Our university group studies rovers that move by hopping in low gravity. We need a spherical hopping lunar rover, with a stand, for our own experiments and for showing the principle at exhibitions. On the table it must behave as if it weighed a sixth. It must also run free on a hall floor. Visitors should see the works inside. It hops all day at shows, indoors.

An existing control box feeds it through a 5 mm cord with five cores: 12 V at 3 A, plus an RS-485 pair. The box has a fuse and a stop button. For free runs there is a radio hand unit, and a 12.6 V charger with a 5.5 x 2.1 plug.

This is a premium product: reliability comes before cost. We have a university workshop for metal, plastics and electronics, and the usual contract suppliers of castings, mouldings, gears, springs, boards and coatings.

| Need | Target or limit |
|---|---|
| Built | 5 a year |
| Ball, running free | 250 mm across at most |
| Stand | 900 mm high, 500 x 500 mm at the feet at most; packs into pieces under 300 mm |
| Mass, ball and stand | 3.8 kg |
| Hop at a sixth of the weight | 0.1 m or more, every 5 s |
| Rolling | 90 degrees/s; starts from any resting position on a level floor |
| Instrument payload | 0.1 kg |
| Power | 20 W while winding a hop or driving; 20 minutes free |
| Landing | Survives its own hop on a hard floor, on any side |
| Safety | No place where the hop drive can crush a finger admits the 12 mm test finger |

The designer's answer:

**What one hop costs**

At lunar gravity, 0.1 m needs √(2 x 1.62 x 0.1) = 0.57 m/s. The first question is what pushes. A leg through the shell needs an opening, and works only when that opening faces the floor. I prefer a mass inside that flies up and strikes the structure, because nothing then has to pass through the shell. The price is energy: a mass m that strikes and stays with a ball of mass M passes on only m/M of it. With 0.64 kg moving in a 3.35 kg ball that is 19%, so the hop needs ½ x 3.35 x 0.57² / 0.19 = 2.9 J.

A solenoid would want that in a few hundredths of a second, far beyond 20 W. Springs can be wound slowly. Two side by side, 1.73 N/mm each, go from 33 to 159 N together over 36.5 mm and store 3.5 J.

To wind and release them I could use a screw with a latch, but the latch needs its own actuator. A pinion with only ten of its 18 teeth does both with one motor. It draws a rack down, and when the last tooth leaves, the rack flies back past the bare side. At module 1 the pitch radius is 9 mm, so the motor must give 159 x 0.009 = 1.43 N m. A 15 rpm worm gearmotor is rated at 1.5. That margin is thin, with friction still to come off it, and it caps the springs. The worm holds the charge without a brake. One turn takes 4 s.

The rack joins a steel hammer below to a crosshead above, with a hardened rod on each side in PTFE-lined bushes. Each spring sits round a rod. The wire is 1.6 mm on a 13.4 mm mean diameter, so its shear stress peaks at 8 x 80 x 13.4 x 1.16 / (π x 1.6³) = 770 MPa. For endless hopping that needs shot-peened wire; I estimate a fatigue margin of 1.2. The hammer stops on two rubber pads under an aluminium deck. They take 2.8 J in about 3 mm, roughly 2 x 2.8 / 0.003 = 1.9 kN.

**Keeping the blow upright**

The blow must point up however the shell lies. A small cart driving on the inside of the shell would leave its track at every hop. So I hang the hop drive as a pendulum in a rectangular gimbal frame. The frame turns in the shell about x to roll, and the pendulum swings 30 degrees each way about y to steer.

The weight has to sit low. Tipping over a facet's edge takes a 13.6 mm shift of the ball's centre of mass, and tipping over a corner takes √(110² - 106.9²) = 26 mm. I therefore make the guard round the hammer a turned steel cup whose thick floor is the keel. With the hammer wound down I estimate a 29 mm shift, and 22 mm with it up. The ball must start wound.

Rolling then asks 3.35 x 9.81 x 0.029 = 0.95 N m. A 40 rpm gearmotor of 0.55 N m through an 18:48 gear pair gives 1.47, or about 1.35 after losses. Steering asks less, an estimated 0.6 N m at 30 degrees, and gets the same motor and gears. Both wheels drive through rubber sleeves on shoulder screws, which give in a landing and spare the gearbox. A 6 mm hardened pin in a slotted steel plate stops the steering at 31.5 degrees, before the cup reaches the roll gearbox. The pivots are flanged polymer bushes, 10 mm in bore, on hard-anodised journals; their flanges take side thrust.

The frame bars are milled from 7075. In a landing on its side one bar takes the load across its flat, which I estimate at 310 MPa on a 7 mm side bar and 340 on an end bar, against a yield of 500. Two struts carry that thrust into the gear plates, the front one past the battery.

**A shell that shows its works and can land**

I choose a ball of 180 flat facets, 220 mm over its corners. It lies still on a table, and triangular windows leave a stiff net of 5 mm webs. Of the facets 112 are open. At ten halves a year a mould or die never pays. Printed nylon is some 40 times softer than aluminium, so the shell would give far more in a landing, and the moving works leave it less than 3 mm at the rim. So each half is bored, turned and milled from 6061 bar. Lips and rebates at the rim let two identical halves lock. A folded cover at each end of the roll axis clamps both halves to a hub with four M3 screws.

At this volume the plates are milled, the round pieces turned and the thin ones laser-cut. The cap and the wire duct are sintered nylon. A hood over the crosshead is printed in clear resin, so visitors can watch it.

**A sixth of the weight, and a cord**

A counterweight of five sixths would add 2.8 kg, and its inertia would resist the hop. A spring balancer weighs 0.42 kg. Set to 27 N, it hangs from a milled head on four legs of 12 mm aluminium tube, screwed together from sections, with a wire tying the feet.

The cord winds up one leg, hangs as a coil beside the rope and ends in a plug on the cap. Five wires go on through the duct to a board at the idle hub, where a capsule slip ring passes power and data to the endlessly turning frame. That board also carries the power switch and the charging socket, each behind a window. The pack is 11.1 V, 0.85 Ah. The control board is to carry a radio for the hand unit, whose stop button or a lost link cuts the motors.

**Putting it together**

Both bearings are pressed onto the bare sector pinion before the motor is near, so no press force passes through the gearbox. The gear plates and cheeks then go on the deck, followed by pack and board. Hammer, rods and rack enter from below, then come cup, instrument bracket, springs, crosshead and hood, and last the frame and hubs. The core drops into the lower half, where the hubs' keys find their notches. For service, one plug and eight screws free either half. An M4 stud through hood and crosshead lets the springs down without power.

**Against the brief**

- Ball: met, 223 mm over the corners of the hub covers, with the cap and its gear taken off for a free run.
- Stand: met, about 790 mm high with the cord over its head and 400 x 430 mm at the feet. The longest piece is 246 mm with its nipple and foot.
- Mass: missed. The ball comes to 3.35 kg and the stand to 1.0, so 4.35 kg. The milled shell and steel keel cost it; without the keel the ball would stick at its corners. Will the group accept 4.35 kg? If not, the ball must be laid out afresh round lighter drives, and whether they save 0.55 kg has to be worked out; shell and frame can't give up that much and still bear a landing.
- Hop: to be tested. After lifting its own weight the hammer reaches 3.2 m/s, which gives 0.11 m before friction, and about as much with the payload once the balancer is reset for it. Drag of ½ x 3.35 x 0.61² / 0.1 - 5.5 = 0.7 N, 3% of the balancer's pull, already brings it down to 0.1 m; with more, springs and hop motor must grow. The 5 s is met only if the motor, listed at 15 rpm, keeps 12 under load.
- Rolling: missed on the pack. 40 x 18/48 = 15 rpm, or 90 degrees/s, holds at 12 V if the motor keeps its listed speed under load; at 11.1 V it is 83. Gears of 20:46 on the same centres would give 97, and must be drawn and tested under load. Starting has 3 mm in hand over a corner when wound and can fail when not; to be tested.
- Payload: met, for an instrument of up to 50 x 30 x 25 mm. Carried 60 mm above the centre, 0.1 kg would cut the wound shift to (3.35 x 29 - 0.1 x 60) / 3.45 = 26.4 mm and eat up the 3 mm at the start. So a flat bracket with four M3 threads sits low behind the deck, under the cup's two rear screws. There the instrument, set with its middle 4 mm above that of the threads, hangs 49 mm below the centre, and the shift is (3.35 x 29 + 0.1 x 49) / 3.45 = 29.6 mm. Its outermost corner sweeps √(25² + 74² + 64²) = 101 mm, within the cup's 101.5; centred on the threads it would sweep 104 and touch the wires' duct. It also draws the ball's weight 0.1 x 62 / 3.45 = 1.8 mm to one side of the blow; how far a hop then turns the ball is to be tested.
- Power: met. Winding is limited to 1.28 A (15 W), roll and steering to 1.4 A together (17 W). All three at once would draw 32 W, so the control program must keep winding and driving apart. The pack's 9.4 Wh last 28 minutes at 20 W.
- Landing: to be tested. I estimate 190 MPa in the shell against a yield of 240. The steering gearbox is closest, at up to 1.5 N m against a stall torque of 1.6.
- All-day hopping: not shown. The hung ball lands on the same facets 720 times an hour. Should they see the 190 MPa, swing and mean add up to 95/97 + 95/310 = 1.3 times what 6061 bears for 500 million cycles, and the webs there must grow. That stress, the wear of teeth and buffers and the hop motor's heat have to be worked out before release.
- Fingers: met for the hop drive as drawn, narrowly. The widest gap between cup and deck is √(10² + 6²) = 11.7 mm; the 0.3 mm left must be shown to cover their tolerances and the play of the cup's screws, or the deck made wider. A straight-cut hood would leave the lowest 17 mm of the springs open, where the coils can nip a finger, so its skirt goes down round them to the bridge; between them it ends 10.5 mm above the gear plates. The slow roll and steering gears are still a miss: they stay open behind the windows and can draw in a visitor's finger, so they need fixed covers before release; the room for them beside shell and frame has to be worked out.
- Cost: not costed.

The open shell also lets dust in, which suits a hall but not regolith.

The model doesn't yet have the fixed covers over the gears or the faster roll gears, and it is still laid out round the present, heavier drives.

design.py (build123d, millimetres) builds the pieces and their assembly, and ends with product, the parts list, where each made piece names the folder of its shop programs. Its other words: bodies: what moves as one, the first standing still; joins: how the copies of a body hold; joints: a tree, each at 0 in the pose drawn; holds_by: the pair that keeps a setting, or hand, or load; flexible: thin and springy; stops: copies that meet at the end of a range; couples: gears, screws, belts and cables; followers: pushed along until they touch; springs: their two ends; cables: drawn only; order: each copy with the way it comes from, and how far; show: about six seconds of the product at work; pushed: stays until it is moved on; yearly: how many are made in a year; spec: the ratings, loads, sizes and flows of such a product; drives: what moves each axis; tools: tool points with their payload. Part 1 of 4:

FILE: design.py
"""Spherical hopping lunar rover, hung from a spring balancer in its display stand.

A pendulum in a gimbal frame rolls and aims the ball. A sector pinion winds a sprung hammer down and lets it go:
its blow under the deck carries the ball up. The hammer runs in a steel cup, whose keel weights the pendulum; springs and crosshead
run under a clear hood. The power switch and the charging socket are reached through two windows at the idle hub.
The cap with its eye, plug, lead and duct is display gear: for a free run its ties are cut, and the switch is set to the pack.
In the ball's own frame x is the roll axis, y the steering axis, z the pole.
"""

import math

from build123d import *


# ---------------------------------------------------------------- shell
BALL_R = 110
# A landing on a hard floor gives 0.5 to 1.1 kN and 190 MPa at most, against a yield of 240.
HOLLOW_R, BELT_R, CROWN_PAD_D = 106, 104.5, 32  # the bore leaves 0.9 in the middle of a facet, 4 at a corner and 2.4 at the rim
WEB = 5
WINDOW_R, RING_WINDOW_R = 3, 2.2
RING_BORE, RING_REACH = 12, 9.5
WINDOW_VIEWS = [(0, 32), (30.3, 35), (90, 20)]  # bearing and height from which the windows of a quarter are cut, within 26 degrees of square
SEAM_W = 1.5
LIP_T, LIP_H, LIP_ARC, LIP_PLAY, LIP_RUN_OUT_D = 1.15, 2, (14, 65), 0.1, 6  # the arc's start and length
HUB_FLAT_W, HUB_FLAT_H, HUB_FLAT_R = 20, 16.5, 3.5
LEAD_SLOT, LEAD_SLOT_X, LEAD_LIP, LEAD_BORE, LEAD_Y, LEAD_WAY_HIGH = (18, 7), -10, 1, 4.4, 15, 2  # the lead's plug passes the slot
LEAD_COLLAR_D, LEAD_COLLAR_HIGH = 8, 6
DUCT_R, DUCT_T, DUCT_WALL, DUCT_WAY, DUCT_ARC = 103.3, 1, 1.6, 6.8, (9, 60)  # the arc's start from the pole, and its length
DUCT_EAR_W, DUCT_EAR_ARC, DUCT_NOTCH_X, DUCT_TIE_ANGLE = 22, (15, 5), 24, 66
COVER_T, COVER_INSET, COVER_R = 2, 3, 1
COVER_SCREW = (6.5, 10)  # from the ridge, from the equator
CAP_D, CAP_RIM, CAP_HIGH, CAP_FLAT_D = 52, 1, 4, 24
CAP_BOSS_D, CAP_BOSS_HIGH = 12, 7
NUT_POCKET_AF, NUT_POCKET_HIGH, EYE_SHANK_L = 7.3, 4.4, 6
TIE_W, TIE_T, TIE_ANGLE, TIE_HOLE, TIE_HOLE_R = 2.5, 1, 14, 4, 20
EYE_R, EYE_WIRE, EYE_RISE = 5.5, 3, 8
PLUG_W, PLUG_H, PLUG_L, PLUG_RIB = 16, 10, 15, (6, 1)  # the rib's length and height
PLUG_SEAT, PLUG_HEADING, PLUG_SLOPE = (15, -12.5, 9), 26, 22
SADDLE_L, SADDLE_W, SADDLE_ROOF = 11, 12, 1.5

# ---------------------------------------------------------------- fits and fasteners
M3_CLEAR, M3_CBORE, M3_CBORE_DEEP, M3_CSINK = 3.4, 6, 3.2, 6.8
M4_CLEAR, M4_CBORE, M4_CSINK, M5_CLEAR = 4.5, 8, 9.1, 5.5
M3_TAP, M3_SHORT_TAP, M4_TAP = (3, 0.5, 9, 11), (3, 0.5, 6, 8), (4, 0.7, 10, 12)  # size, pitch, tapped, drilled
M3_HUB_TAP, M5_LONG_TAP = (3, 0.5, 7, 9), (5, 0.8, 10, 12)
M5_TAP, M8_TAP, LEG_TAP = (5, 0.8, 7.5, 9.5), (8, 1.25, 14, 17), (10, 1, 12, 14)
DOWEL_D, DOWEL_L, DOWEL_DEEP, DOWEL_PRESS, DOWEL_SLIP = 3, 8, 4.5, 2.98, 3.02
BEARING_BORE, BEARING_OD, BEARING_W, BEARING_LIP_D = 10, 19, 5, 16  # 6800-2RS
BEARING_JOURNAL, BEARING_SEAT = BEARING_BORE + 0.01, BEARING_OD  # k6 and H7: the inner ring, which turns under the load, is pressed on; the outer ring slides in
BUSH_BORE, BUSH_OD, BUSH_L, BUSH_OVER = 8, 10, 8, 0.02  # ISO 3547, 8 x 10 x 8; pressed in, its bore is 7.990 to 8.055
PIVOT_D, PIVOT_OD, PIVOT_FLANGE_D, PIVOT_FLANGE_T = 10, 12, 18, 1  # ISO 3547, flanged
PIVOT_L, ROLL_BUSH_L = 5, 7  # over the flange; the steering's bush and journal end 2 short of the cheek's inner face
SHOULDER_D, WHEEL_BORE = 12, 15
SLIP_FIT, PRESS_FIT, SEAT_PLAY, JOURNAL_PLAY = 0.04, 0.04, 0.06, 0.06
LEAD_IN = 0.3
PLATE = 6
CORNER_R = 2

# ---------------------------------------------------------------- drives
MODULE, PRESSURE_ANGLE, BACKLASH = 1, 20, 0.08
PINION_TEETH, WHEEL_TEETH, SECTOR_TEETH = 18, 48, 10
GEAR_CENTRES = MODULE * (PINION_TEETH + WHEEL_TEETH) / 2
GEAR_RATIO = WHEEL_TEETH / PINION_TEETH
WHEEL_W, WHEEL_SCREW_R, WHEEL_HOLE, WHEEL_HOLE_R = 5.9, 12.5, 10, 15
CUSH_BORE, CUSH_SLOT, CUSH_T = 4, (14, 6), 5  # two sleeves of 60 Shore A drive each wheel; they give along their slots, and keep a landing under the gearbox's stall torque
CUSH_SHOULDER_L, CUSH_THREAD_L, CUSH_HEAD = 6, 5, (7, 3)
PINION_W, PINION_HUB_D, PINION_HUB_L, PINION_GAP = 5, 14, 6, 1
SHAFT_D, SHAFT_FLAT, SHAFT_L, SHAFT_CLEAR = 6, 2.5, 18, 8
MOTOR_HOLES = [(u, v) for u in (9, -24) for v in (9, -9)]  # 370 worm gearbox: M3 on 18 x 33 round the shaft
GEARBOX_NOSE, GEARBOX_L, GEARBOX_W, GEARBOX_T = 15, 46, 32, 25
CAN_D, CAN_L, CAN_AXIS, ENCODER_L = 24.4, 31, 12.7, 11
STEER_MOTOR_ANGLE = 202.5
STEER_RANGE, STEER_STOP = 30, 31.5  # cup and hammer would meet the roll gearbox at 32.5
STOP_PIN_D, STOP_PIN_L, STOP_PIN_R, STOP_PLAY = 6, 18, 20, 0.3
STOP_T, STOP_HUB_R, STOP_FAN_R, STOP_FAN_END = 2, 17, 26, 235
HOME_R, HOME_BEARING = 22, 20
SLIP_D, SLIP_L, SLIP_FLANGE_D, SLIP_FLANGE_T, SLIP_PCD, SLIP_STUB_D, SLIP_STUB_L = 15.5, 17, 32, 2, 25, 4.9, 12  # capsule slip ring, 3 x M3
SLEEVE_L, SLEEVE_Z, SLEEVE_SQUEEZE = 8, -3, 0.2

# ---------------------------------------------------------------- gimbal frame
# In a landing on its side, one bar takes the whole load across its flat: at 0.7 m/s, 0.8 kN and 310 MPa on a side bar, 1.1 kN and 340 on an end bar, against a yield of 500.
FRAME_X, FRAME_Y = 73, 59  # inside faces
SIDE_T, SIDE_H, REBATE = 7, 20, 1
SIDE_STEP, SIDE_STEP_X = 2, 70  # the ends stand back from the shell
END_H, END_MIDDLE_H, END_TAPER, END_CROWN_R = 26, 36, 10, 60
FRAME_SCREW_Z = 5
SLOT_H = 9
SIDE_SLOTS = [(x, 22) for x in (-55, -29, 29, 55)]  # middle, length
DRIVE_SLOTS, IDLE_SLOTS = [(-30, 28)], [(-33, 22), (33, 22)]
HUB_D, HUB_SPIGOT_L, HUB_JOURNAL_L, HUB_BORE, HUB_LEAD_D, HUB_LEAD_Z = 32, 13, 5, 7, 5, 19.5
HUB_KEY_D, HUB_KEY_FLATS, HUB_KEY_L, HUB_STEP = 14, 10, 2.2, 1.5
END_FLOAT = 0.2  # at each trunnion and each hub
SPACER_L, SPACER_AF, SPACER_THREAD_L = 8, 5.5, 6
HUB_BOARD, HUB_BOARD_BORE = [(5, -17), (35, 15), (35, 25), (30, 30), (-30, 30), (-35, 25), (-35, -25), (-30, -30), (-18, -30)], 16
HUB_SOCKET, SWITCH_SPOT, JACK_SPOT, HUB_WIRE_SPOT = (25, 22), (-23.5, 22), (-25, -22), (0, 24)  # the first three each behind a window
SWITCH, KNOB_W, KNOB_HIGH, KNOB_SUNK, SWITCH_TRAVEL = (12.7, 12.7, 6.4), 3.5, 9, 3, 2.4  # the knob ends 3 under the skin
JACK, JACK_BORE, JACK_PIN, JACK_DEEP = (10, 9, 13), 6.3, 2, 9  # for a 5.5 x 2.1 plug
SWITCH_PITCH, SWITCH_ROWS, SWITCH_HOLE, JACK_PITCH, JACK_HOLE = 4.7, 6.4, 1.8, 5, 3  # their lugs

# ---------------------------------------------------------------- pendulum
DECK_X, DECK_TOP, DECK_T, DECK_LEDGE = 30, -32, 8, 1
CHEEK_Y, CHEEK_X, GEAR_PLATE_Y, GEAR_PLATE_X, PLATE_TOP = 40, 26, 8, 28, 16
GEAR_PLATE_SHOULDER, GEAR_PLATE_TOP_X = 2, 16  # its corners slope away from the springs
CHEEK_WING_X, CHEEK_WING_TOP, CHEEK_SHOULDER = -45, 17, 2
TONGUE_X, TONGUE_TOP, TONGUE_SLOT, TONGUE_SLOT_Z = 11, 36, (14, 6), 17
CHEEK_WINDOW, CHEEK_WINDOW_Z = (25, 12), -17
GEAR_PLATE_SCREW_X, CHEEK_SCREW_X, FOOT_DOWEL_X, MOUNT_X = 22, 16, 8, 12
STRUT_D, STRUT_BORE, STRUTS = 6, 3.2, [(22, -4), (5, 11.5)]  # x and z, front and rear
BRIDGE_X, BRIDGE_T, BRIDGE_GROOVE, BRIDGE_SCREW_X, BRIDGE_DOWEL_X, DOWEL_SLOT_L, LET_DOWN_X = 40, 8, 1, 14, 4, 5, 9
SECTOR_X, SECTOR_Z, SECTOR_W, SECTOR_FILLET, SECTOR_FLOAT = 7.5, -15, 9, 0.6, 0.1
SENSOR_D, SENSOR_PITCH, SENSOR_L, SENSOR_GAP, SENSOR_Z = 5, 0.5, 24, 0.7, 12
ROD_D, ROD_X, ROD_L, ROD_SEAT, ROD_GRIP = BUSH_BORE - SLIP_FIT, 23, 133, 2, 4  # the rods are ground under size, to run free in four bushes
RACK_W, RACK_HOLE, RACK_POCKET_L = 8, 12.5, 12.5
RACK_FIRST_GAP, RACK_PLAY = 3.9, 0.3  # the first tooth finds the wide gap with the rack 2.1 too high or 2.7 too low; the buffers stray by 1
RACK_TOPPED, RACK_TOPPED_FROM = 0.3, 20  # all that flies past the last tooth stands back from the tooth that lets go
RELEASE_R, LAST_TOOTH_R = 0.5, 0.4  # on the two tips that part under load
STROKE, RELEASE_TURN, COCKED, COCKED_TURN = 36.5, 303, 33.8, 282  # the hammer's travel and the sector's turn
MARK_L, MARK_DEEP = 10, 2.5
BUFFER, BUFFER_R, BUFFER_Y, BUFFER_PROUD, BUFFER_ROOM = (32, 14, 10), 4, 24.5, 5.5, 3  # 60 Shore A: the two take the blow's 2.8 J in 3 mm, at 2.1 kN
HAMMER_D, HAMMER_H, HAMMER_BEVEL, HAMMER_CORNER = 78, 17, (5, 3), 4
SWEEP_R = 101.5  # cup and hood pass the lead's duct with 1.8 to spare
CUP_T, CUP_PLAY, CUP_DROP, CUP_SEAT = 2.5, 1, 6, 8  # the widest gap between rim and deck is 11.7, under a finger's 12
CUP_VENT_D, CUP_VENT_R, CUP_VENTS, CUP_PAD_D = 6, 28, 8, 14
KEEL_D, KEEL_W, KEEL_TOP = 118, 90, -76  # its flats pass the hub board at full steer
LUG_W, LUG_PLAY, CUP_SCREW_X = 24, 0.1, 8
BRACKET, BRACKET_DROP, BRACKET_TAPS = (40, 26, 2), 3, (32, 16)  # its middle lies so far below the cup's screws
HOOD_T, HOOD_PLAY, HOOD_SKIRT, HOOD_HOLE = 1.2, 0.8, 26.5, 8  # between the springs the skirt ends over the board's screws
HOOD_GAP = [(24, BRIDGE_T), (17.5, 15.5), (17.5, HOOD_SKIRT)]  # round the springs it goes down to the bridge, clear of the gear plates' slopes
HOOD_LEG_X, HOOD_LEG_W, HOOD_LEG_TOP, HOOD_FOOT_T, HOOD_SCREW_X = 28, 15, 30, 3, 36.5
HOOD_EYE_BORE, HOOD_EYE_L, HOOD_EYE_SLIT, HOOD_EYE_Z, HOOD_EYE_ANGLE = 3.4, 3, 1.4, 48, 45
CROSSHEAD_W, CROSSHEAD_T = 15, 6
SPRING_OD, SPRING_WIRE, SPRING_COILS, SPRING_FREE = 15, 1.6, 16, 82  # the two give 33 N at rest and 159 N wound; 160 to 770 MPa, a fatigue margin of 1.2 when peened
GUIDE_D, GUIDE_BORE, GUIDE_L, GUIDE_FLANGE_T = 11.3, 8.3, 18, 1.5
PACK, PACK_X, PACK_PAD, PACK_LINER = (30, 23, 56), 1, (30, 42, 3), (30, 58, 1)  # the pack squeezes the pad by a third
CUSHION = (26, 20, 8)  # under and over the pack, squeezed by a quarter
STRAP_T, STRAP_W, STRAP_TOP_L, STRAP_FOOT_L, STRAP_SCREW_X, STRAP_SCREW_Y = 1.5, 20, 28, 14, 9.5, 5
STRAP_TAB_W = 9
MOUNT_D, MOUNT_H = 6, 6
BOARD_T, BOARD_X, BOARD_Y, BOARD_EAR = 1.6, (-45, 30), (10.2, 55), (1, 9, 7.1)  # the ear's tip and root widths, and its y
XH, PH = (2.5, 5.8, 10), (2, 4.5, 8)  # JST series: pitch, width, height with the plug in
PLUG_WALL, PLUG_FLOOR, PLUG_PROUD = 0.8, 2, 3
SOCKETS = {  # piece, series, ways, x, y; no two are alike
    "J1": ("Six-way socket", XH, 6, 0, 50.5), "J2": ("Three-way socket", XH, 3, 1, 14.5), "J3": ("Hop socket", PH, 8, -27, 50.5),
    "J4": ("Roll socket", PH, 7, 20, 50.5), "J5": ("Steer socket", PH, 6, -27, 14.5), "J6": ("Sensor socket", PH, 4, 22.5, 14.5)}

# ---------------------------------------------------------------- stand
STAND_TURN, LEG_SPLAY, LEG_SPREAD = 21, 14, 15
LEG_D, LEG_BORE, LEG_L, LEG_TOP_L, LEG_SECTIONS, LEG_SEAT = 12, 9, 225, 95, 3, 40
LEG_THREAD, LEG_PITCH = LEG_TAP[:2]
NIPPLE_BORE, NIPPLE_L = 7, 20
FOOT_D, FOOT_NECK, FOOT_SLEEVE, FOOT_BORE = 16, 3, 8, 11.6
WIRE_GROOVE_D, WIRE_GROOVE_W, WIRE_GROOVE_Z = 10.8, 4, 200
CLIP_T, CLIP_W, CLIP_SCREW_X = 1, 8, 8
HEAD, HEAD_BOTTOM, HEAD_SLOT, HEAD_SPOT_D = (36, 66, 44), -41, (30, 29), 14  # from the legs' apex
HEAD_STEPS = [(21, 10), (13, 22)]  # width and depth, on each side of its top
HANGER_D, HANGER_Z, HANGER_NECK_D, HANGER_NECK_L, HANGER_END, HANGER_THREAD_L = 12, -5, 8, 6, 3, 12
HANGER_RELIEF_D, HANGER_RELIEF_L, TOMMY_D, TOMMY_Z = 6.2, 2.5, 4, 10
KEEPER_D, KEEPER_T = 20, 1.5
BALANCER_D, BALANCER_T, BALANCER_X, BALANCER_DROP = 72, 28, -43, 51
BALANCER_LUG, BALANCER_LUG_R, BALANCER_LUG_T, BALANCER_OUTLET = (-4, -38), 5, 16, -25
BALANCER_HOLE, BALANCER_BOSS_D, BALANCER_FACE_D, BALANCER_RELIEF, BALANCER_BLEND = 6, 12, 58, 1.5, 6
BALANCER_RING_BORE, BALANCER_RING_WIRE = 13, 4
ROPE_D, ROPE_X, ROPE_STOP_D, ROPE_STOP_L = 2, -15, 8, 13
HOOK_WIRE, HOOK_W, HOOK_L, HOOK_TOP = 2.5, 10, 30, 76
CORD_D, COIL_R, COIL_X, COIL_Z, COIL_TURNS = 5, 6.5, 14, (715, 285), 30
CORE_D, LEAD_D, THIN_LEAD_D, FOOT_WIRE_D = 1.3, 2.5, 2, 1
CORES = {"red plastic": -5, "yellow plastic": -2.5, "white plastic": 0, "black plastic": 2.5, "orange plastic": 5}  # a wire's colour, and its place across the housing
BARE_L = 16
LEAD_TIE_X, END_TIE_Y, LEAD_ROOM = 42, 52, 3
FERRULE_D, FERRULE_L, FERRULES = 3, 7, [(3, 0.65), (3, 0.95), (0, 0.05)]  # span of the foot wire, share of it
LIFT = 290  # until the ball nears the legs

# ---------------------------------------------------------------- the geodesic polyhedron
PHI = (1 + math.sqrt(5)) / 2
ICOSAHEDRON = dict(A=(0, -1, PHI), B=(1, -PHI, 0), C=(PHI, 0, 1), D=(-1, -PHI, 0), F=(PHI, 0, -1), a=(0, 1, PHI), b=(1, PHI, 0))
X, Y, Z = Vector(1, 0, 0), Vector(0, 1, 0), Vector(0, 0, 1)


def node(name):
    """A corner of the shell: the mean of three corners of the icosahedron, brought out to the ball. Two names give the middle between them."""
    points = [sum((Vector(ICOSAHEDRON[c]) for c in n), Vector()).normalized() * BALL_R for n in name.split("/")]
    return sum(points, Vector()) / len(points)


def mirrored(points):
    """Those points, and their images in the two upright planes where these differ."""
    centre = middle(points)
    return [[Vector(sx * p.X, sy * p.Y, p.Z) for p in points] for sx in ((1, -1) if abs(centre.X) > 0.01 else (1,)) for sy in ((1, -1) if abs(centre.Y) > 0.01 else (1,))]


def middle(points):
    return sum(points, Vector()) / len(points)


def facet_plane(corners):
    """The outer face of a facet, z pointing out of the ball."""
    a, b, c = corners
    out = (b - a).cross(c - a).normalized()
    return Plane(a, x_dir=b - a, z_dir=out if out.dot(a) > 0 else -out)


# The facets of a quarter of one half, from the pole down. A ring facet names the ring's corner first.
QUARTER = {
    "shut": ["AAa Aaa AaC", "AAa AAC AaC", "AAA AAC AAa", "AAA AAB AAD", "AAA AAB AAC", "ABC ACC BCC", "ABB BBB BBD", "ABB BBB BBC", "BBB BBC BBC/BBF", "BBC BCF BBC/BBF", "BCF CCF CCF/CFF"],
    "open": ["AaC AAC ACC", "AaC ACC aCC", "AAB AAC ABC", "AAC ABC ACC", "AAB AAD ABD", "AAB ABB ABD", "AAB ABB ABC", "ABB ABC BBC", "ABC BBC BCC", "ABB ABD BBD", "ABD BBD BDD", "BBC BCC BCF", "BCC BCF CCF"],
    "ring": ["CCC ACC aCC", "CCC ACC BCC", "CCC BCC CCF"],
}
FACETS = [(corners, kind) for kind, rows in QUARTER.items() for row in rows for corners in mirrored([node(name) for name in row.split()])]
VIEWS = [view for bearing, height in WINDOW_VIEWS for [view] in mirrored([X.rotate(Axis.Y, -height).rotate(Axis.Z, bearing)])]
RINGS = [corner for [corner] in mirrored([node("CCC")])]
SEAMS = [[node(name).rotate(Axis.Z, turn) for name in ("BBC/BBF", "BBC")] for turn in (0, 180)]
POLE = node("AAa").Z  # the ridge under the cap, and those under the hub covers
CROWN_FACET = facet_plane(FACETS[0][0])
FACET_R = CROWN_FACET.origin.dot(CROWN_FACET.z_dir)
ROOF = math.degrees(math.acos(CROWN_FACET.z_dir.Z))  # slope of the facets beside a ridge

# ---------------------------------------------------------------- sizes that follow
FRAME_OUT_X, FRAME_OUT_Y = FRAME_X + PLATE, FRAME_Y + SIDE_T
FRAME_SCREW_X = FRAME_X + PLATE / 2
BELT_HIGH, CROWN_PAD_Z = (math.sqrt(HOLLOW_R**2 - r**2) for r in (BELT_R, CROWN_PAD_D / 2))
HUB_FACE = BELT_R - FRAME_OUT_X
HUB_WALL = (POLE - BELT_R - COVER_SCREW[0] * math.sin(math.radians(ROOF))) / math.cos(math.radians(ROOF))  # along a cover screw
HUB_SHOULDER = PIVOT_FLANGE_T + END_FLOAT
END_TIE_Z = END_H / 2 - (END_H - SIDE_H) / 2 * (1 - (FRAME_Y + REBATE - END_TIE_Y) / END_TAPER)
TRUNNION_L = FRAME_Y + REBATE - CHEEK_Y - PLATE - PIVOT_FLANGE_T - END_FLOAT
DECK_Y, DECK_BOTTOM = CHEEK_Y + PLATE + DECK_LEDGE, DECK_TOP - DECK_T
FOOT_ROWS = [side * (y + PLATE / 2) for y in (GEAR_PLATE_Y, CHEEK_Y) for side in (1, -1)]
STRUT_L = CHEEK_Y - GEAR_PLATE_Y - PLATE
PITCH_R = MODULE * PINION_TEETH / 2
ROOT_R = PITCH_R - 1.25 * MODULE
RACK_PITCH_LINE = RACK_W / 2 - MODULE
RACK_X = SECTOR_X - PITCH_R - RACK_PLAY - RACK_PITCH_LINE
HAMMER_TOP = DECK_BOTTOM - BUFFER_PROUD
BUFFER_SPOTS = [(0, -BUFFER_Y), (0, BUFFER_Y)]
ROD_FOOT = HAMMER_TOP - ROD_SEAT
CROSSHEAD_Z = ROD_FOOT + ROD_L - ROD_SEAT
SPRING_SEATS = (BRIDGE_T + GUIDE_FLANGE_T, CROSSHEAD_Z - GUIDE_FLANGE_T)
SPRING_FITTED = SPRING_SEATS[1] - SPRING_SEATS[0]
HAMMER_DOME_R = STROKE + HAMMER_H - HAMMER_TOP
CUP_R, CUP_FLOOR_R, CUP_RIM = HAMMER_D / 2 + CUP_PLAY, HAMMER_DOME_R + CUP_PLAY, DECK_BOTTOM - CUP_DROP
LUG_H, LUG_SEAT_R = CUP_DROP + CUP_SEAT, CUP_R + CUP_T + LUG_PLAY
KEEL_EDGE_Z, CUP_PAD_Z = -math.sqrt(SWEEP_R**2 - (KEEL_D / 2) ** 2), -math.sqrt(CUP_FLOOR_R**2 - (CUP_PAD_D / 2) ** 2)
HOOD_R = CROSSHEAD_W / 2 + HOOD_PLAY + HOOD_T
HOOD_EYE_R = HOOD_R + HOOD_EYE_BORE / 2
HOOD_SCREWS = [(-HOOD_SCREW_X, 0), (HOOD_SCREW_X, 0)]
MARK_Z = SENSOR_Z + COCKED - ROD_FOOT
HOME_X, HOME_Z = HOME_R * math.cos(math.radians(HOME_BEARING)), HOME_R * math.sin(math.radians(HOME_BEARING))
RACK_GAPS = [SECTOR_Z + RACK_FIRST_GAP - ROD_FOOT + k * math.pi * MODULE for k in range(SECTOR_TEETH)]
ROD_SPOTS, RACK_SPOT = [(-ROD_X, 0), (ROD_X, 0)], (RACK_X, 0)
STEER_X, STEER_Z = GEAR_CENTRES * math.cos(math.radians(STEER_MOTOR_ANGLE)), GEAR_CENTRES * math.sin(math.radians(STEER_MOTOR_ANGLE))
ROLL_MOTOR_HOLES = [(GEAR_CENTRES + u, v) for u, v in MOTOR_HOLES]
STEER_MOTOR_HOLES = [(STEER_X + v, STEER_Z - u) for u, v in MOTOR_HOLES]
HOP_MOTOR_HOLES = [(SECTOR_X + u, SECTOR_Z + v) for u, v in MOTOR_HOLES]
SLIP_HOLES = [(SLIP_PCD / 2 * math.cos(math.radians(a)), SLIP_PCD / 2 * math.sin(math.radians(a))) for a in (0, 120, 240)]
WHEEL_SCREWS = [(-WHEEL_SCREW_R, 0), (WHEEL_SCREW_R, 0)]
SPACER_SPOTS = [*WHEEL_SCREWS, (0, -WHEEL_SCREW_R)]
WHEEL_HOLES = [(WHEEL_HOLE_R * math.cos(math.radians(a)), WHEEL_HOLE_R * math.sin(math.radians(a))) for a in (60, 120, 240, 300)]
FRAME_SCREWS = [(x, z) for x in (-FRAME_SCREW_X, FRAME_SCREW_X) for z in (-FRAME_SCREW_Z, FRAME_SCREW_Z)]
BRIDGE_SCREWS = [(x, BRIDGE_T / 2) for x in (-BRIDGE_SCREW_X, BRIDGE_SCREW_X)]
DECK_SCREWS = [(side * (CHEEK_SCREW_X if abs(y) > CHEEK_Y else GEAR_PLATE_SCREW_X), y) for y in FOOT_ROWS for side in (-1, 1)]
DECK_DOWELS = [(x, y) for y in (FOOT_ROWS[0], *FOOT_ROWS[2:]) for x in (-FOOT_DOWEL_X, FOOT_DOWEL_X)]  # the front gear plate has its place from the bridge
STRAP_H = TONGUE_TOP - DECK_TOP
STRAP_X, PACK_Y, PACK_Z = PACK_X + PACK[0] / 2, PACK_LINER[2] + PACK[1] / 2 - CHEEK_Y, DECK_TOP + (STRAP_H - PACK[2]) / 2
STRAP_TAB = (-STRAP_X, FOOT_ROWS[3] - PACK_Y)  # its screw, over the front cheek's tongue
STRAP_SCREWS = [(STRAP_X + STRAP_SCREW_X, PACK_Y + y) for y in (-STRAP_SCREW_Y, STRAP_SCREW_Y)]
MOUNTS = [(x, y) for y in FOOT_ROWS if y > 0 for x in (-MOUNT_X, MOUNT_X)]
BOARD_Z = PLATE_TOP + MOUNT_H
TIE_SPOTS = [(TIE_HOLE_R * math.cos(math.radians(a)), TIE_HOLE_R * math.sin(math.radians(a))) for a in (TIE_ANGLE, -TIE_ANGLE, 180 + TIE_ANGLE, 180 - TIE_ANGLE)]
LEG_WAYS = [Vector(sx * math.tan(math.radians(LEG_SPLAY)), sy * math.tan(math.radians(LEG_SPLAY)), -1).normalized() for sx, sy in ((-1, -1), (1, -1), (1, 1), (-1, 1))]
LEG_SEATS = [Y * math.copysign(LEG_SPREAD, way.Y) + way * LEG_SEAT for way in LEG_WAYS]
LEG_JOINTS = [0] + [LEG_TOP_L + k * LEG_L for k in range(LEG_SECTIONS + 1)]
APEX = -LEG_WAYS[0].Z * (LEG_SEAT + LEG_JOINTS[-1] + FOOT_NECK) + FOOT_D / 2
HANGER_REACH = -BALANCER_X - HEAD[0] / 2
BOTTOM, TOP = (Align.CENTER, Align.CENTER, Align.MIN), (Align.CENTER, Align.CENTER, Align.MAX)


def at(point, z=Z, x=None):
    """A place: its origin, the way of its z axis and of its x axis."""
    return Location(Plane(Vector(point), x_dir=x, z_dir=z))


def roof_seats(ridge, rise):
    """The four screws of a hub, square to the shell's two facets beside a ridge along y, and so far above them."""
    return [Pos(0, 0, ridge) * Rot(0, side * ROOF, 0) * Pos(side * COVER_SCREW[0], y, rise) for side in (1, -1) for y in (-COVER_SCREW[1], COVER_SCREW[1])]


# ---------------------------------------------------------------- features that pieces share
def turned(*points):
    """A solid of revolution about z through (radius, height) points."""
    with BuildPart() as body:
        with BuildSketch(Plane.XZ):
            Polygon(*points, align=None)
        revolve(axis=Axis.Z)
    return body.part


def reamed_hole(d, deep):
    """A blind hole from z = 0 down; the drill runs on past the reamer."""
    drill = round(d - 0.2, 1)
    return turned((0, 0), (0, -deep - 1 - 0.3 * drill), (drill / 2, -deep - 1), (drill / 2, -deep), (d / 2, -deep), (d / 2, 0))


def tapped_hole(d, pitch, tapped, drilled):
    core = d - pitch
    return turned((0, 0), (0, -drilled - 0.3 * core), (core / 2, -drilled), (core / 2, -tapped), (d / 2, -tapped), (d / 2, 0))


def bearing_seat():
    """Seat of a 6800 bearing in a plate, open toward z = PLATE, with a lip that bears on the outer ring."""
    r, floor = BEARING_SEAT / 2, PLATE - BEARING_W
    return turned((0, 0), (BEARING_LIP_D / 2, 0), (BEARING_LIP_D / 2, floor), (r, floor), (r, PLATE - LEAD_IN), (r + LEAD_IN, PLATE), (0, PLATE))


def gear_outline(teeth, kept=None):
    """Involute teeth with a gap on +x. With kept, only so many stay, evenly to both sides of +x."""
    pitch = MODULE * teeth / 2
    base, root, tip = pitch * math.cos(math.radians(PRESSURE_ANGLE)), pitch - 1.25 * MODULE, pitch + MODULE
    involute = lambda r: math.tan(a := math.acos(min(1, base / r))) - a
    half = lambda r: (math.pi * MODULE / 2 - BACKLASH) / (2 * pitch) + involute(pitch) - involute(r)
    point = lambda r, a: (r * math.cos(a), r * math.sin(a))
    count = kept or teeth
    angles = [(k + 0.5 - count / 2) * 2 * math.pi / teeth for k in range(count)]
    start = max(base, root)
    with BuildSketch() as outline:
        with BuildLine():
            for a, following in zip(angles, angles[1:] + [angles[0] + 2 * math.pi]):
                for side in (-1, 1):
                    ThreePointArc(*[point(r, a + side * half(r)) for r in (start, (start + tip) / 2, tip)])
                    if start > root:
                        Line(point(root, a + side * half(root)), point(start, a + side * half(start)))
                Line(point(tip, a - half(tip)), point(tip, a + half(tip)))
                ThreePointArc(point(root, a + half(root)), point(root, (a + following) / 2), point(root, following - half(root)))
        make_face()
    return outline.sketch


# ---------------------------------------------------------------- shell pieces
def view_of(corners):
    """The way from which a facet's window is cut."""
    return max(VIEWS, key=facet_plane(corners).z_dir.dot)


def window(corners, kind):
    """The opening of a facet as the cutter sees it: half a web inside each edge, and short of the ring."""
    facet, view = facet_plane(corners), Plane(middle(corners), z_dir=view_of(corners))
    flat = [facet.to_local_coords(p) for p in corners]
    with BuildSketch(facet) as sharp:
        Polygon(*[(p.X, p.Y) for p in (flat if flat[2].Y > 0 else flat[::-1])], align=None)
        offset(amount=-WEB / 2)
        if kind == "ring":
            toward = flat[1].normalized() + flat[2].normalized()
            Rectangle(2 * RING_REACH, 4 * RING_REACH, rotation=math.degrees(math.atan2(toward.Y, toward.X)), mode=Mode.SUBTRACT)
    seen = sorted((view.to_local_coords(Vector(v)) for v in sharp.sketch.vertices()), key=lambda p: math.atan2(p.Y, p.X))
    with BuildSketch(view) as opening:
        Polygon(*[(p.X, p.Y) for p in seen], align=None)
        fillet(opening.vertices(), RING_WINDOW_R if kind == "ring" else WINDOW_R)
    return opening.sketch


def dome():
    """The solid upper half of the polyhedron."""
    rim = {round(math.atan2(p.Y + 1e-6, p.X), 3): p for corners, _ in FACETS for p in corners if abs(p.Z) < 1e-6}
    outlines = [corners for corners, _ in FACETS] + [[rim[bearing] for bearing in sorted(rim)]]
    return Solid(Shell([Face(Wire.make_polygon(outline)) for outline in outlines]))


def lead_slot(less=0):
    with BuildSketch() as slot:
        with Locations((LEAD_SLOT_X, 0)):
            RectangleRounded(LEAD_SLOT[1] - 2 * less, LEAD_SLOT[0] - 2 * less, RING_WINDOW_R - less)
    return slot.sketch


def hub_flats():
    with BuildSketch() as flats:
        with PolarLocations(BELT_R - HUB_FLAT_R - 1, 2):
            RectangleRounded(2 * HUB_FLAT_R + 2, HUB_FLAT_W + 2 * HUB_FLAT_R, HUB_FLAT_R)
    return flats.sketch


def shell_lip():
    start, length = LIP_ARC
    with BuildPart() as lip:
        with BuildSketch(Plane.XZ.rotated((0, 0, start))) as section:
            with Locations((BELT_R, 0)):
                Rectangle(LIP_T, LIP_H, align=(Align.MIN, Align.MAX))
            chamfer(section.vertices().group_by(Axis.Y)[0].sort_by(Axis.X)[-1], LEAD_IN)
        revolve(axis=Axis.Z, revolution_arc=length)
    return lip.part


SHELL_HOLES = [at(X * side * POLE, X * side, Y * side) * seat for side in (1, -1) for seat in roof_seats(0, 0)[1::2]]


def make_shell_half():
    """Bored and milled from the solid. Its rim, at z = 0, has two lips and two rebates, so that two like halves lock each other."""
    start, length = LIP_ARC
    with BuildPart() as half:
        add(dome())
        with BuildSketch(Plane.XZ):
            with BuildLine():
                Polyline((CROWN_PAD_D / 2, CROWN_PAD_Z), (0, CROWN_PAD_Z), (0, 0), (BELT_R, 0), (BELT_R, BELT_HIGH))
                RadiusArc((BELT_R, BELT_HIGH), (CROWN_PAD_D / 2, CROWN_PAD_Z), -HOLLOW_R)
            make_face()
        revolve(axis=Axis.Z, mode=Mode.SUBTRACT)
        extrude([window(corners, kind).face() for corners, kind in FACETS if kind != "shut"], amount=3 * WEB, both=True, mode=Mode.SUBTRACT)
        with Locations(*[at(corner, max(VIEWS, key=corner.dot)) for corner in RINGS]):
            Cylinder(RING_BORE / 2, 4 * WEB, mode=Mode.SUBTRACT)
        for foot, top in SEAMS:
            with Locations(foot, top):
                Sphere(SEAM_W / 2, mode=Mode.SUBTRACT)
            with Locations(foot):
                Cylinder(SEAM_W / 2, top.Z, align=BOTTOM, mode=Mode.SUBTRACT)
        # The joint at the rim, and the hubs' seats
        with BuildSketch():
            with PolarLocations(0, 2):
                SlotArc(CenterArc((0, 0), BELT_R + LIP_T + LIP_PLAY - LIP_RUN_OUT_D / 2, -start, -length, mode=Mode.PRIVATE), LIP_RUN_OUT_D)
        extrude(amount=LIP_H + 2 * LIP_PLAY, mode=Mode.SUBTRACT)
        with PolarLocations(0, 2):
            add(shell_lip())
        extrude(hub_flats(), amount=HUB_FLAT_H, mode=Mode.SUBTRACT)
        Box(2 * BALL_R, HUB_KEY_D + SEAT_PLAY, HUB_KEY_FLATS + SEAT_PLAY, mode=Mode.SUBTRACT)
        with Locations(*SHELL_HOLES):
            Cylinder(M3_CLEAR / 2, 2 * WEB, mode=Mode.SUBTRACT)
        # Under the cap
        extrude(Pos(0, 0, POLE) * lead_slot(), amount=-WEB, mode=Mode.SUBTRACT)
        with Locations(*[(x, y, POLE) for x, y in TIE_SPOTS]):
            Cylinder(TIE_HOLE / 2, 2 * WEB, align=TOP, mode=Mode.SUBTRACT)
    return half.part


def cover_outline():
    """The hub cover laid flat: a rhomb a little inside the two facets."""
    high = node("CCF").Z
    wide = (node("BCF") - node("CCF/CFF")).length
    with BuildSketch() as outline:
        Polygon((wide, 0), (0, high), (-wide, 0), (0, -high), align=None)
        offset(amount=-COVER_INSET)
        fillet(outline.vertices().group_by(Axis.X)[0] + outline.vertices().group_by(Axis.X)[-1], COVER_R)
    return outline.sketch


def make_hub_cover():
    """Straps the two halves of the shell to a hub; its ridge lies along y."""
    with BuildPart() as cover:
        extrude(Rot(0, ROOF, 0) * cover_outline(), amount=COVER_T)
        split(bisect_by=Plane.YZ)
        mirror(about=Plane.YZ)
        with Locations(*roof_seats(0, COVER_T)):
            CounterSinkHole(M3_CLEAR / 2, M3_CSINK / 2, 2 * COVER_T, 90)
    return cover.part


HUB_COVER_TAPS = roof_seats(POLE - FRAME_OUT_X, -HUB_WALL)
HUB_INNER_TAPS = [at((x, y, HUB_SPIGOT_L), -Z) for x, y in SPACER_SPOTS]


def hub_profile():
    """(radius, z) from the journal's end to the disc; the wheel's pilot is also the shoulder that takes the thrust."""
    journal, pilot = (PIVOT_D - JOURNAL_PLAY) / 2, (WHEEL_BORE - SLIP_FIT) / 2
    return [(journal - LEAD_IN, -HUB_JOURNAL_L), (journal, LEAD_IN - HUB_JOURNAL_L), (journal, HUB_SHOULDER), (pilot - LEAD_IN, HUB_SHOULDER), (pilot, HUB_SHOULDER + LEAD_IN),
            (pilot, HUB_SPIGOT_L), (HUB_D / 2, HUB_SPIGOT_L)]


def hub_end_profile():
    """(radius, z) from the key's end to the disc's rim."""
    key, end = HUB_KEY_D / 2, HUB_FACE + HUB_KEY_L
    return [(key - LEAD_IN, end), (key, end - LEAD_IN), (key, HUB_FACE), (HUB_D / 2 - LEAD_IN, HUB_FACE), (HUB_D / 2, HUB_FACE - LEAD_IN)]


def make_hub():
    """Stub axle of the roll axis; z = 0 is the end bar's outer face. Its key lies in the notch of the lower half, which seats and clocks it."""
    with BuildPart() as hub:
        add(turned((0, -HUB_JOURNAL_L), *hub_profile(), *hub_end_profile()[::-1], (0, HUB_FACE + HUB_KEY_L)))
        Hole(HUB_BORE / 2)
        with PolarLocations(HUB_KEY_FLATS / 2, 2, 90):
            with Locations((0, 0, HUB_FACE)):
                Box(HUB_D, HUB_D, HUB_D, align=(Align.MIN, Align.CENTER, Align.MIN), mode=Mode.SUBTRACT)
        with PolarLocations(HUB_FLAT_W / 2, 2):  # clear of the shell's round bore
            with Locations((0, 0, HUB_FACE - HUB_STEP)):
                Box(HUB_D, HUB_D, HUB_D, align=(Align.MIN, Align.CENTER, Align.MIN), mode=Mode.SUBTRACT)
        with Locations(*HUB_COVER_TAPS):
            add(tapped_hole(*M3_HUB_TAP), mode=Mode.SUBTRACT)
            Cylinder(3 / 2, 1, align=BOTTOM, mode=Mode.SUBTRACT)
        with Locations(*HUB_INNER_TAPS):
            add(tapped_hole(*M3_HUB_TAP), mode=Mode.SUBTRACT)
        with Locations(at((0, 0, HUB_LEAD_Z), Y)):  # on the idle side the slip ring's wires come out here
            Cylinder(HUB_LEAD_D / 2, HUB_D, align=BOTTOM, mode=Mode.SUBTRACT)
    return hub.part


def make_cap():
    """Sits on the ridge at the pole (z = 0), and carries the eye bolt and the plug."""
    with BuildPart() as cap:
        with BuildSketch(Plane.XZ):
            with BuildLine():
                Polyline((CAP_FLAT_D / 2, CAP_HIGH), (0, CAP_HIGH), (0, -CAP_BOSS_HIGH), (CAP_D / 2, -CAP_BOSS_HIGH), (CAP_D / 2, CAP_RIM))
                TangentArc((CAP_FLAT_D / 2, CAP_HIGH), (CAP_D / 2, CAP_RIM), tangent=(1, 0))
            make_face()
        revolve(axis=Axis.Z)
        Cylinder(CAP_BOSS_D / 2, CAP_BOSS_HIGH, align=BOTTOM)
        with Locations((0, -LEAD_Y), (0, LEAD_Y)):
            Cylinder(LEAD_COLLAR_D / 2, LEAD_COLLAR_HIGH, align=BOTTOM)
        fillet(cap.edges().filter_by_position(Axis.Z, LEAD_COLLAR_HIGH, LEAD_COLLAR_HIGH), CORNER_R / 2)
        with Locations(PLUG_ON_CAP):
            Box(SADDLE_L, SADDLE_W, PLUG_SEAT[2], align=TOP)
            with Locations((0, 0, -SADDLE_ROOF)):  # tunnel for the plug's tie
                Box(TIE_W + 1, 2 * PLUG_W, TIE_T + 0.6, align=TOP, mode=Mode.SUBTRACT)
        with Locations((0, 0, SEAT_PLAY - POLE)):  # room for the powder's grain
            add(dome(), mode=Mode.SUBTRACT)
        # A lip in the shell's slot locates the cap and keeps the lead off the edge; two ways under the cap lead to it
        extrude(lead_slot(LEAD_IN), amount=CROWN_PAD_Z - POLE)
        with BuildSketch(Plane.XY.offset(LEAD_WAY_HIGH)):
            for side in (1, -1):
                SlotCenterPoint((LEAD_SLOT_X / 2, side * (LEAD_Y + LEAD_BORE) / 2), (0, side * LEAD_Y), LEAD_BORE - LEAD_IN)
        extrude(amount=-LEAD_WAY_HIGH - LEAD_LIP, mode=Mode.SUBTRACT)
        extrude(Pos(0, 0, LEAD_WAY_HIGH) * lead_slot(LEAD_IN + LEAD_LIP), amount=-CAP_BOSS_HIGH, mode=Mode.SUBTRACT)
        with BuildSketch(Plane.XY.offset(NUT_POCKET_HIGH)):
            RegularPolygon(NUT_POCKET_AF / 2, 6, major_radius=False)
        extrude(amount=-CAP_BOSS_HIGH, mode=Mode.SUBTRACT)
        Hole(M4_CLEAR / 2)
        with Locations(*[(x, y, CAP_HIGH) for x, y in TIE_SPOTS]):
            Cylinder(TIE_HOLE / 2, CAP_D / 4, align=TOP, mode=Mode.SUBTRACT)
        with Locations(*[(0, y, LEAD_COLLAR_HIGH) for y in (-LEAD_Y, LEAD_Y)]):
            Cylinder(LEAD_BORE / 2, CAP_D / 4, align=TOP, mode=Mode.SUBTRACT)
    return cap.part


def meridian(angle):
    """A place at the ball's centre whose z axis leans so far from the pole toward the idle hub."""
    return Rot(0, -angle, 0)


def duct_band(wide, floor, arc):
    """A strip along that meridian, from the radius of its floor out to the ball's."""
    with BuildPart() as band:
        with BuildSketch(Plane.YZ.rotated((0, -arc[0], 0))):
            with Locations((0, floor)):
                Rectangle(wide, BALL_R - floor, align=(Align.CENTER, Align.MIN))
        revolve(axis=Axis((0, 0, 0), -Y), revolution_arc=arc[1])
    return band.part


def make_lead_duct():
    """Keeps the cap's wires against the shell's bore over all that hood and cup sweep. Two of the cap's ties pass under its ears; z = 0 is the ball's centre."""
    bore = HOLLOW_R - SEAT_PLAY
    with BuildPart() as duct:
        add(duct_band(DUCT_EAR_W, DUCT_R, DUCT_EAR_ARC))
        Sphere(bore - DUCT_T, mode=Mode.SUBTRACT)
        add(duct_band(DUCT_WAY + 2 * DUCT_WALL, DUCT_R, DUCT_ARC))
        add(duct_band(DUCT_WAY, DUCT_R + DUCT_T, (0, 90)), mode=Mode.SUBTRACT)
        Sphere(bore, mode=Mode.INTERSECT)
        with Locations(*[(0, side * (DUCT_WAY + DUCT_EAR_W) / 2, DUCT_R) for side in (-1, 1)]):  # where those ties come down
            Box(2 * DUCT_NOTCH_X, DUCT_EAR_W, DUCT_EAR_W, mode=Mode.SUBTRACT)
    return duct.part


# ---------------------------------------------------------------- gimbal frame
def end_bar(slots):
    """z = 0 is the inner face. Both ends sit in the rebates of the side bars; the middle is deepest, round the roll bush."""
    end = FRAME_Y + REBATE
    edge = [(end, SIDE_H / 2), (end - END_TAPER, END_H / 2), (0, END_MIDDLE_H / 2), (END_TAPER - end, END_H / 2), (-end, SIDE_H / 2)]
    with BuildPart() as bar:
        with BuildSketch() as outline:
            Polygon(*edge, *[(-x, -y) for x, y in edge], align=None)
            fillet(outline.vertices().filter_by_position(Axis.X, -1, 1), END_CROWN_R)
            for x, length in slots:
                with Locations((x, 0)):
                    SlotOverall(length, SLOT_H, mode=Mode.SUBTRACT)
        extrude(amount=PLATE)
        Hole(PIVOT_OD / 2)
        with Locations(*END_BAR_TAPS):
            add(tapped_hole(*M3_TAP), mode=Mode.SUBTRACT)
    return bar.part


END_BAR_TAPS = [at((side * (FRAME_Y + REBATE), y, PLATE / 2), X * side) for side in (1, -1) for y in (-FRAME_SCREW_Z, FRAME_SCREW_Z)]


def make_drive_bar():
    with BuildPart() as bar:
        add(end_bar(DRIVE_SLOTS))
        with Locations(*ROLL_MOTOR_HOLES):
            Hole(M3_CLEAR / 2)
        with Locations((GEAR_CENTRES, 0)):
            Hole(SHAFT_CLEAR / 2)
    return bar.part


def make_idle_bar():
    with BuildPart() as bar:
        add(end_bar(IDLE_SLOTS))
        with Locations(*SLIP_HOLES):
            Hole(3 / 2)
    return bar.part


def make_side_bar():
    """z = 0 is the outer face."""
    with BuildPart() as bar:
        with BuildSketch():
            RectangleRounded(2 * FRAME_OUT_X, SIDE_H, CORNER_R / 2)
            for x, length in SIDE_SLOTS:
                with Locations((x, 0)):
                    SlotOverall(length, SLOT_H, mode=Mode.SUBTRACT)
        extrude(amount=SIDE_T)
        with Locations(*[(x, 0, SIDE_T) for x in (-FRAME_SCREW_X, FRAME_SCREW_X)]):
            Box(PLATE, SIDE_H, REBATE, align=TOP, mode=Mode.SUBTRACT)
        with PolarLocations(SIDE_STEP_X, 2):
            Box(FRAME_OUT_X - SIDE_STEP_X, SIDE_H, SIDE_STEP, align=(Align.MIN, Align.CENTER, Align.MIN), mode=Mode.SUBTRACT)
        with Locations((0, 0, SIDE_T)):
            CounterBoreHole(M5_CLEAR / 2, WHEEL_BORE / 2, REBATE)
        with Locations(*FRAME_SCREWS):
            Hole(M3_CLEAR / 2)
        with Locations(*WHEEL_SCREWS):
            Hole(3 / 2)
    return bar.part


def trunnion_profile():
    """(radius, z) from the journal's end to the collar, which is also the wheel's pilot."""
    journal, collar, end = (PIVOT_D - JOURNAL_PLAY) / 2, (WHEEL_BORE - SLIP_FIT) / 2, TRUNNION_L + PIVOT_L
    return [(journal - LEAD_IN, end), (journal, end - LEAD_IN), (journal, TRUNNION_L), (collar - LEAD_IN, TRUNNION_L), (collar, TRUNNION_L - LEAD_IN), (collar, LEAD_IN)]


def make_trunnion():
    """One M5 screw draws z = 0 into the side bar's seat; the joint stays shut to 12 N m, and the blow gives 9."""
    with BuildPart() as pin:
        add(turned((0, TRUNNION_L + PIVOT_L), *trunnion_profile(), ((WHEEL_BORE - SLIP_FIT) / 2 - LEAD_IN, 0), (0, 0)))
        with Locations(at((0, 0, 0), -Z)):
            add(tapped_hole(*M5_TAP), mode=Mode.SUBTRACT)
    return pin.part

def cush_slots():
    with BuildSketch() as slots:
        with Locations(*WHEEL_SCREWS):
            SlotOverall(*CUSH_SLOT, rotation=90)
    return slots.sketch


def make_wheel():
    """Turns a little on its pilot, against the rubber sleeves on two shoulder screws."""
    with BuildPart() as wheel:
        extrude(gear_outline(WHEEL_TEETH), amount=WHEEL_W)
        Hole(WHEEL_BORE / 2)
        extrude(cush_slots(), amount=WHEEL_W, mode=Mode.SUBTRACT)
        with Locations(*WHEEL_HOLES):
            Hole(WHEEL_HOLE / 2)
    return wheel.part


def make_wheel_sleeve():
    """Fills a slot of the wheel round the screw's shoulder, and leaves room to bulge under the head."""
    with BuildPart() as sleeve:
        with BuildSketch():
            SlotOverall(*CUSH_SLOT, rotation=90)
            Circle(CUSH_BORE / 2, mode=Mode.SUBTRACT)
        extrude(amount=CUSH_T)
    return sleeve.part


def make_pinion():
    """The teeth stand on z = 0, the hub with its set screw lies below."""
    with BuildPart() as pinion:
        extrude(gear_outline(PINION_TEETH), amount=PINION_W)
        Cylinder(PINION_HUB_D / 2, PINION_HUB_L, align=TOP)
        Hole(SHAFT_D / 2)
        with Locations(at((0, 0, -PINION_HUB_L / 2), X)):
            Cylinder(3 / 2, PINION_HUB_D, align=BOTTOM, mode=Mode.SUBTRACT)
    return pinion.part


def make_stop_plate():
    """Lies on the rear side bar. The ends of its slot stop the steering, and the fan's first edge passes the home sensor at zero."""
    half = STEER_STOP - math.degrees(STOP_PLAY / STOP_PIN_R)
    with BuildPart() as plate:
        with BuildSketch() as outline:
            with BuildLine():
                fan = CenterArc((0, 0), STOP_FAN_R, HOME_BEARING, STOP_FAN_END - HOME_BEARING)
                Polyline(fan @ 0, (0, 0), fan @ 1)
            make_face()
            Circle(STOP_HUB_R)
            fillet(outline.vertices().filter_by(lambda v: abs(v.Y) > 1), CORNER_R / 2)
            SlotArc(CenterArc((0, 0), STOP_PIN_R, 180 - half, 2 * half, mode=Mode.PRIVATE), STOP_PIN_D + 2 * STOP_PLAY, mode=Mode.SUBTRACT)
        extrude(amount=STOP_T)
        Hole(WHEEL_BORE / 2 + 0.1)
        with Locations(*WHEEL_SCREWS):
            Hole(3.2 / 2)
    return plate.part


def make_hub_board():
    """Turns with the idle hub. It ends the slip ring's wires, and carries the lead's socket, the power switch and the charging socket."""
    with BuildPart() as board:
        with BuildSketch():
            Polygon(*HUB_BOARD, align=None)
            Circle(HUB_BOARD_BORE / 2, mode=Mode.SUBTRACT)
            with Locations(*SPACER_SPOTS):
                Circle(3.2 / 2, mode=Mode.SUBTRACT)
            with Locations(SWITCH_SPOT), GridLocations(SWITCH_PITCH, SWITCH_ROWS, 3, 2):
                Circle(SWITCH_HOLE / 2, mode=Mode.SUBTRACT)
            with Locations(JACK_SPOT), GridLocations(JACK_PITCH, 0, 2, 1):
                Circle(JACK_HOLE / 2, mode=Mode.SUBTRACT)
        extrude(amount=BOARD_T)
    return board.part


# ---------------------------------------------------------------- pendulum
GEAR_PLATE_TAPS, CHEEK_TAPS, FOOT_DOWELS = ([at((side * x, DECK_TOP, PLATE / 2), -Y) for side in (-1, 1)] for x in (GEAR_PLATE_SCREW_X, CHEEK_SCREW_X, FOOT_DOWEL_X))
MOUNT_TAPS = [at((x, PLATE_TOP, PLATE / 2), Y) for x in (-MOUNT_X, MOUNT_X)]
TONGUE_TAP = at((0, TONGUE_TOP, PLATE / 2), Y)


def upright(outline, taps, dowels=FOOT_DOWELS):
    """A plate that stands on the deck by two screws."""
    with BuildPart() as plate:
        extrude(outline, amount=PLATE)
        with Locations(*taps):
            add(tapped_hole(*M3_TAP), mode=Mode.SUBTRACT)
        for place in dowels:
            add(place * reamed_hole(DOWEL_SLIP, DOWEL_DEEP), mode=Mode.SUBTRACT)
    return plate.part


def make_front_cheek():
    """Carries the steering motor on its wing; the slotted tongue backs the pack and holds the strap's top."""
    with BuildSketch() as outline:
        Polygon((CHEEK_X, DECK_TOP), (CHEEK_X, CHEEK_SHOULDER), (TONGUE_X, PLATE_TOP), (TONGUE_X, TONGUE_TOP), (-TONGUE_X, TONGUE_TOP), (-TONGUE_X, CHEEK_WING_TOP),
                (CHEEK_WING_X, CHEEK_WING_TOP), (CHEEK_WING_X, DECK_TOP), align=None)
        fillet(outline.vertices().filter_by(lambda v: v.X < CHEEK_X or v.Y > DECK_TOP), 3 * CORNER_R)
        with Locations((0, TONGUE_SLOT_Z)):
            SlotOverall(*TONGUE_SLOT, rotation=90, mode=Mode.SUBTRACT)
        with Locations((0, CHEEK_WINDOW_Z)):
            SlotOverall(*CHEEK_WINDOW, mode=Mode.SUBTRACT)
    with BuildPart() as cheek:
        add(upright(outline.sketch, CHEEK_TAPS))
        Hole(PIVOT_OD / 2)
        with Locations(*STEER_MOTOR_HOLES, STRUTS[0]):
            Hole(M3_CLEAR / 2)
        with Locations((STEER_X, STEER_Z)):
            Hole(SHAFT_CLEAR / 2)
        with Locations(TONGUE_TAP):
            add(tapped_hole(*M3_SHORT_TAP), mode=Mode.SUBTRACT)
    return cheek.part


def make_rear_cheek():
    """Carries the stop pin and the home sensor; its x runs against the ball's."""
    with BuildSketch() as outline:
        with Locations((0, DECK_TOP)):
            Rectangle(2 * CHEEK_X, PLATE_TOP - DECK_TOP, align=(Align.CENTER, Align.MIN))
        fillet(outline.vertices().group_by(Axis.Y)[-1], CORNER_R)
        with Locations((0, CHEEK_WINDOW_Z)):
            SlotOverall(*CHEEK_WINDOW, mode=Mode.SUBTRACT)
    with BuildPart() as cheek:
        add(upright(outline.sketch, CHEEK_TAPS))
        Hole(PIVOT_OD / 2)
        with Locations((STOP_PIN_R, 0)):
            Hole((STOP_PIN_D - PRESS_FIT / 2) / 2)
        with Locations((-HOME_X, HOME_Z)):
            Hole(SENSOR_D / 2)
        with Locations((-STRUTS[1][0], STRUTS[1][1])):
            Hole(M3_CLEAR / 2)
        with Locations(*MOUNT_TAPS):
            add(tapped_hole(*M3_SHORT_TAP), mode=Mode.SUBTRACT)
    return cheek.part


def strut_spot(hand):
    """In the front (-1) or the rear gear plate (1)."""
    x, z = STRUTS[hand > 0]
    return hand * x, z


def gear_plate(hand, dowels):
    """The inner face, at z = PLATE, has the bearing seat, and a groove and a dowel slot for the bridge.

    The motor's holes take its screws in the rear plate, and the key that tightens them in the front one.
    """
    side = [(GEAR_PLATE_X, DECK_TOP), (GEAR_PLATE_X, GEAR_PLATE_SHOULDER), (GEAR_PLATE_TOP_X, PLATE_TOP)]
    with BuildSketch() as outline:
        Polygon(*side, *[(-x, y) for x, y in reversed(side)], align=None)
        fillet(outline.vertices().filter_by(lambda v: v.Y > DECK_TOP), CORNER_R)
        with Locations((hand * BRIDGE_DOWEL_X, BRIDGE_T / 2)):
            SlotOverall(DOWEL_SLOT_L, DOWEL_SLIP, rotation=90, mode=Mode.SUBTRACT)
    with BuildPart() as plate:
        add(upright(outline.sketch, GEAR_PLATE_TAPS, dowels))
        with Locations((hand * SECTOR_X, SECTOR_Z)):
            add(bearing_seat(), mode=Mode.SUBTRACT)
        with Locations((0, BRIDGE_T / 2, PLATE)):
            Box(2 * GEAR_PLATE_X, BRIDGE_T + SEAT_PLAY, BRIDGE_GROOVE, align=TOP, mode=Mode.SUBTRACT)
        with Locations(*[at((x, y, 0), -Z) for x, y in BRIDGE_SCREWS]):
            CounterBoreHole(M3_CLEAR / 2, M3_CBORE / 2, M3_CBORE_DEEP)
        with Locations(*[(hand * x, y) for x, y in HOP_MOTOR_HOLES]):
            Hole(M3_CLEAR / 2)
        with Locations(strut_spot(hand)):
            Hole(3 / 2)
    return plate.part


def make_front_gear_plate():
    return gear_plate(-1, [])


def make_rear_gear_plate():
    with BuildPart() as plate:
        add(gear_plate(1, FOOT_DOWELS))
        with Locations((RACK_X, SENSOR_Z)):
            Hole(SENSOR_D / 2)
        with Locations(*MOUNT_TAPS):
            add(tapped_hole(*M3_SHORT_TAP), mode=Mode.SUBTRACT)
    return plate.part


def make_strut():
    """Takes a sideways landing's thrust from a cheek into the gear plates, and keeps it off the cheek's foot and the pack."""
    with BuildPart() as strut:
        Cylinder(STRUT_D / 2, STRUT_L, align=BOTTOM)
        Hole(STRUT_BORE / 2)
    return strut.part


def buffer_pockets():
    """Each leaves its buffer room to bulge."""
    with BuildSketch() as pockets:
        with Locations(*BUFFER_SPOTS):
            RectangleRounded(BUFFER[0] + 2 * BUFFER_ROOM, BUFFER[1] + 2 * BUFFER_ROOM, BUFFER_R)
    return pockets.sketch


def lug_outline():
    with BuildSketch() as outline:
        RectangleRounded(LUG_W, 2 * DECK_Y, CORNER_R / 2)
    return outline.sketch


def cup_screws(z):
    """Where the cup's four screws enter the deck's lugs, for a rim at that height."""
    return [at((x, side * DECK_Y, z - CUP_SEAT / 2), Y * side) for side in (-1, 1) for x in (-CUP_SCREW_X, CUP_SCREW_X)]


def make_deck():
    """Takes the hammer's blow through the buffers in its underside, z = 0, holds the lower bushes, and has two lugs with a seat for the cup."""
    with BuildPart() as deck:
        with BuildSketch():
            RectangleRounded(2 * DECK_X, 2 * DECK_Y, CORNER_R)
        extrude(amount=DECK_T)
        extrude(lug_outline(), amount=-LUG_H)
        Cylinder(CUP_R, LUG_H, align=TOP, mode=Mode.SUBTRACT)
        with Locations((0, 0, -CUP_DROP)):
            Cylinder(LUG_SEAT_R, LUG_H, align=TOP, mode=Mode.SUBTRACT)
        with Locations(*cup_screws(-CUP_DROP)):
            Hole(M3_CLEAR / 2, 2 * PLATE)
        extrude(buffer_pockets(), amount=BUFFER[2] - BUFFER_PROUD, mode=Mode.SUBTRACT)
        with Locations(*ROD_SPOTS):
            Hole(BUSH_OD / 2)
        with Locations(RACK_SPOT):
            Hole(RACK_HOLE / 2)
        with Locations(*[at((x, y, 0), -Z) for x, y in DECK_SCREWS]):
            CounterBoreHole(M3_CLEAR / 2, M3_CBORE / 2, M3_CBORE_DEEP)
        with Locations(*[(x, y, DECK_T) for x, y in DECK_DOWELS]):
            add(reamed_hole(DOWEL_PRESS, DOWEL_DEEP), mode=Mode.SUBTRACT)
        with Locations(*STRAP_SCREWS):
            Hole(3 / 2)
    return deck.part
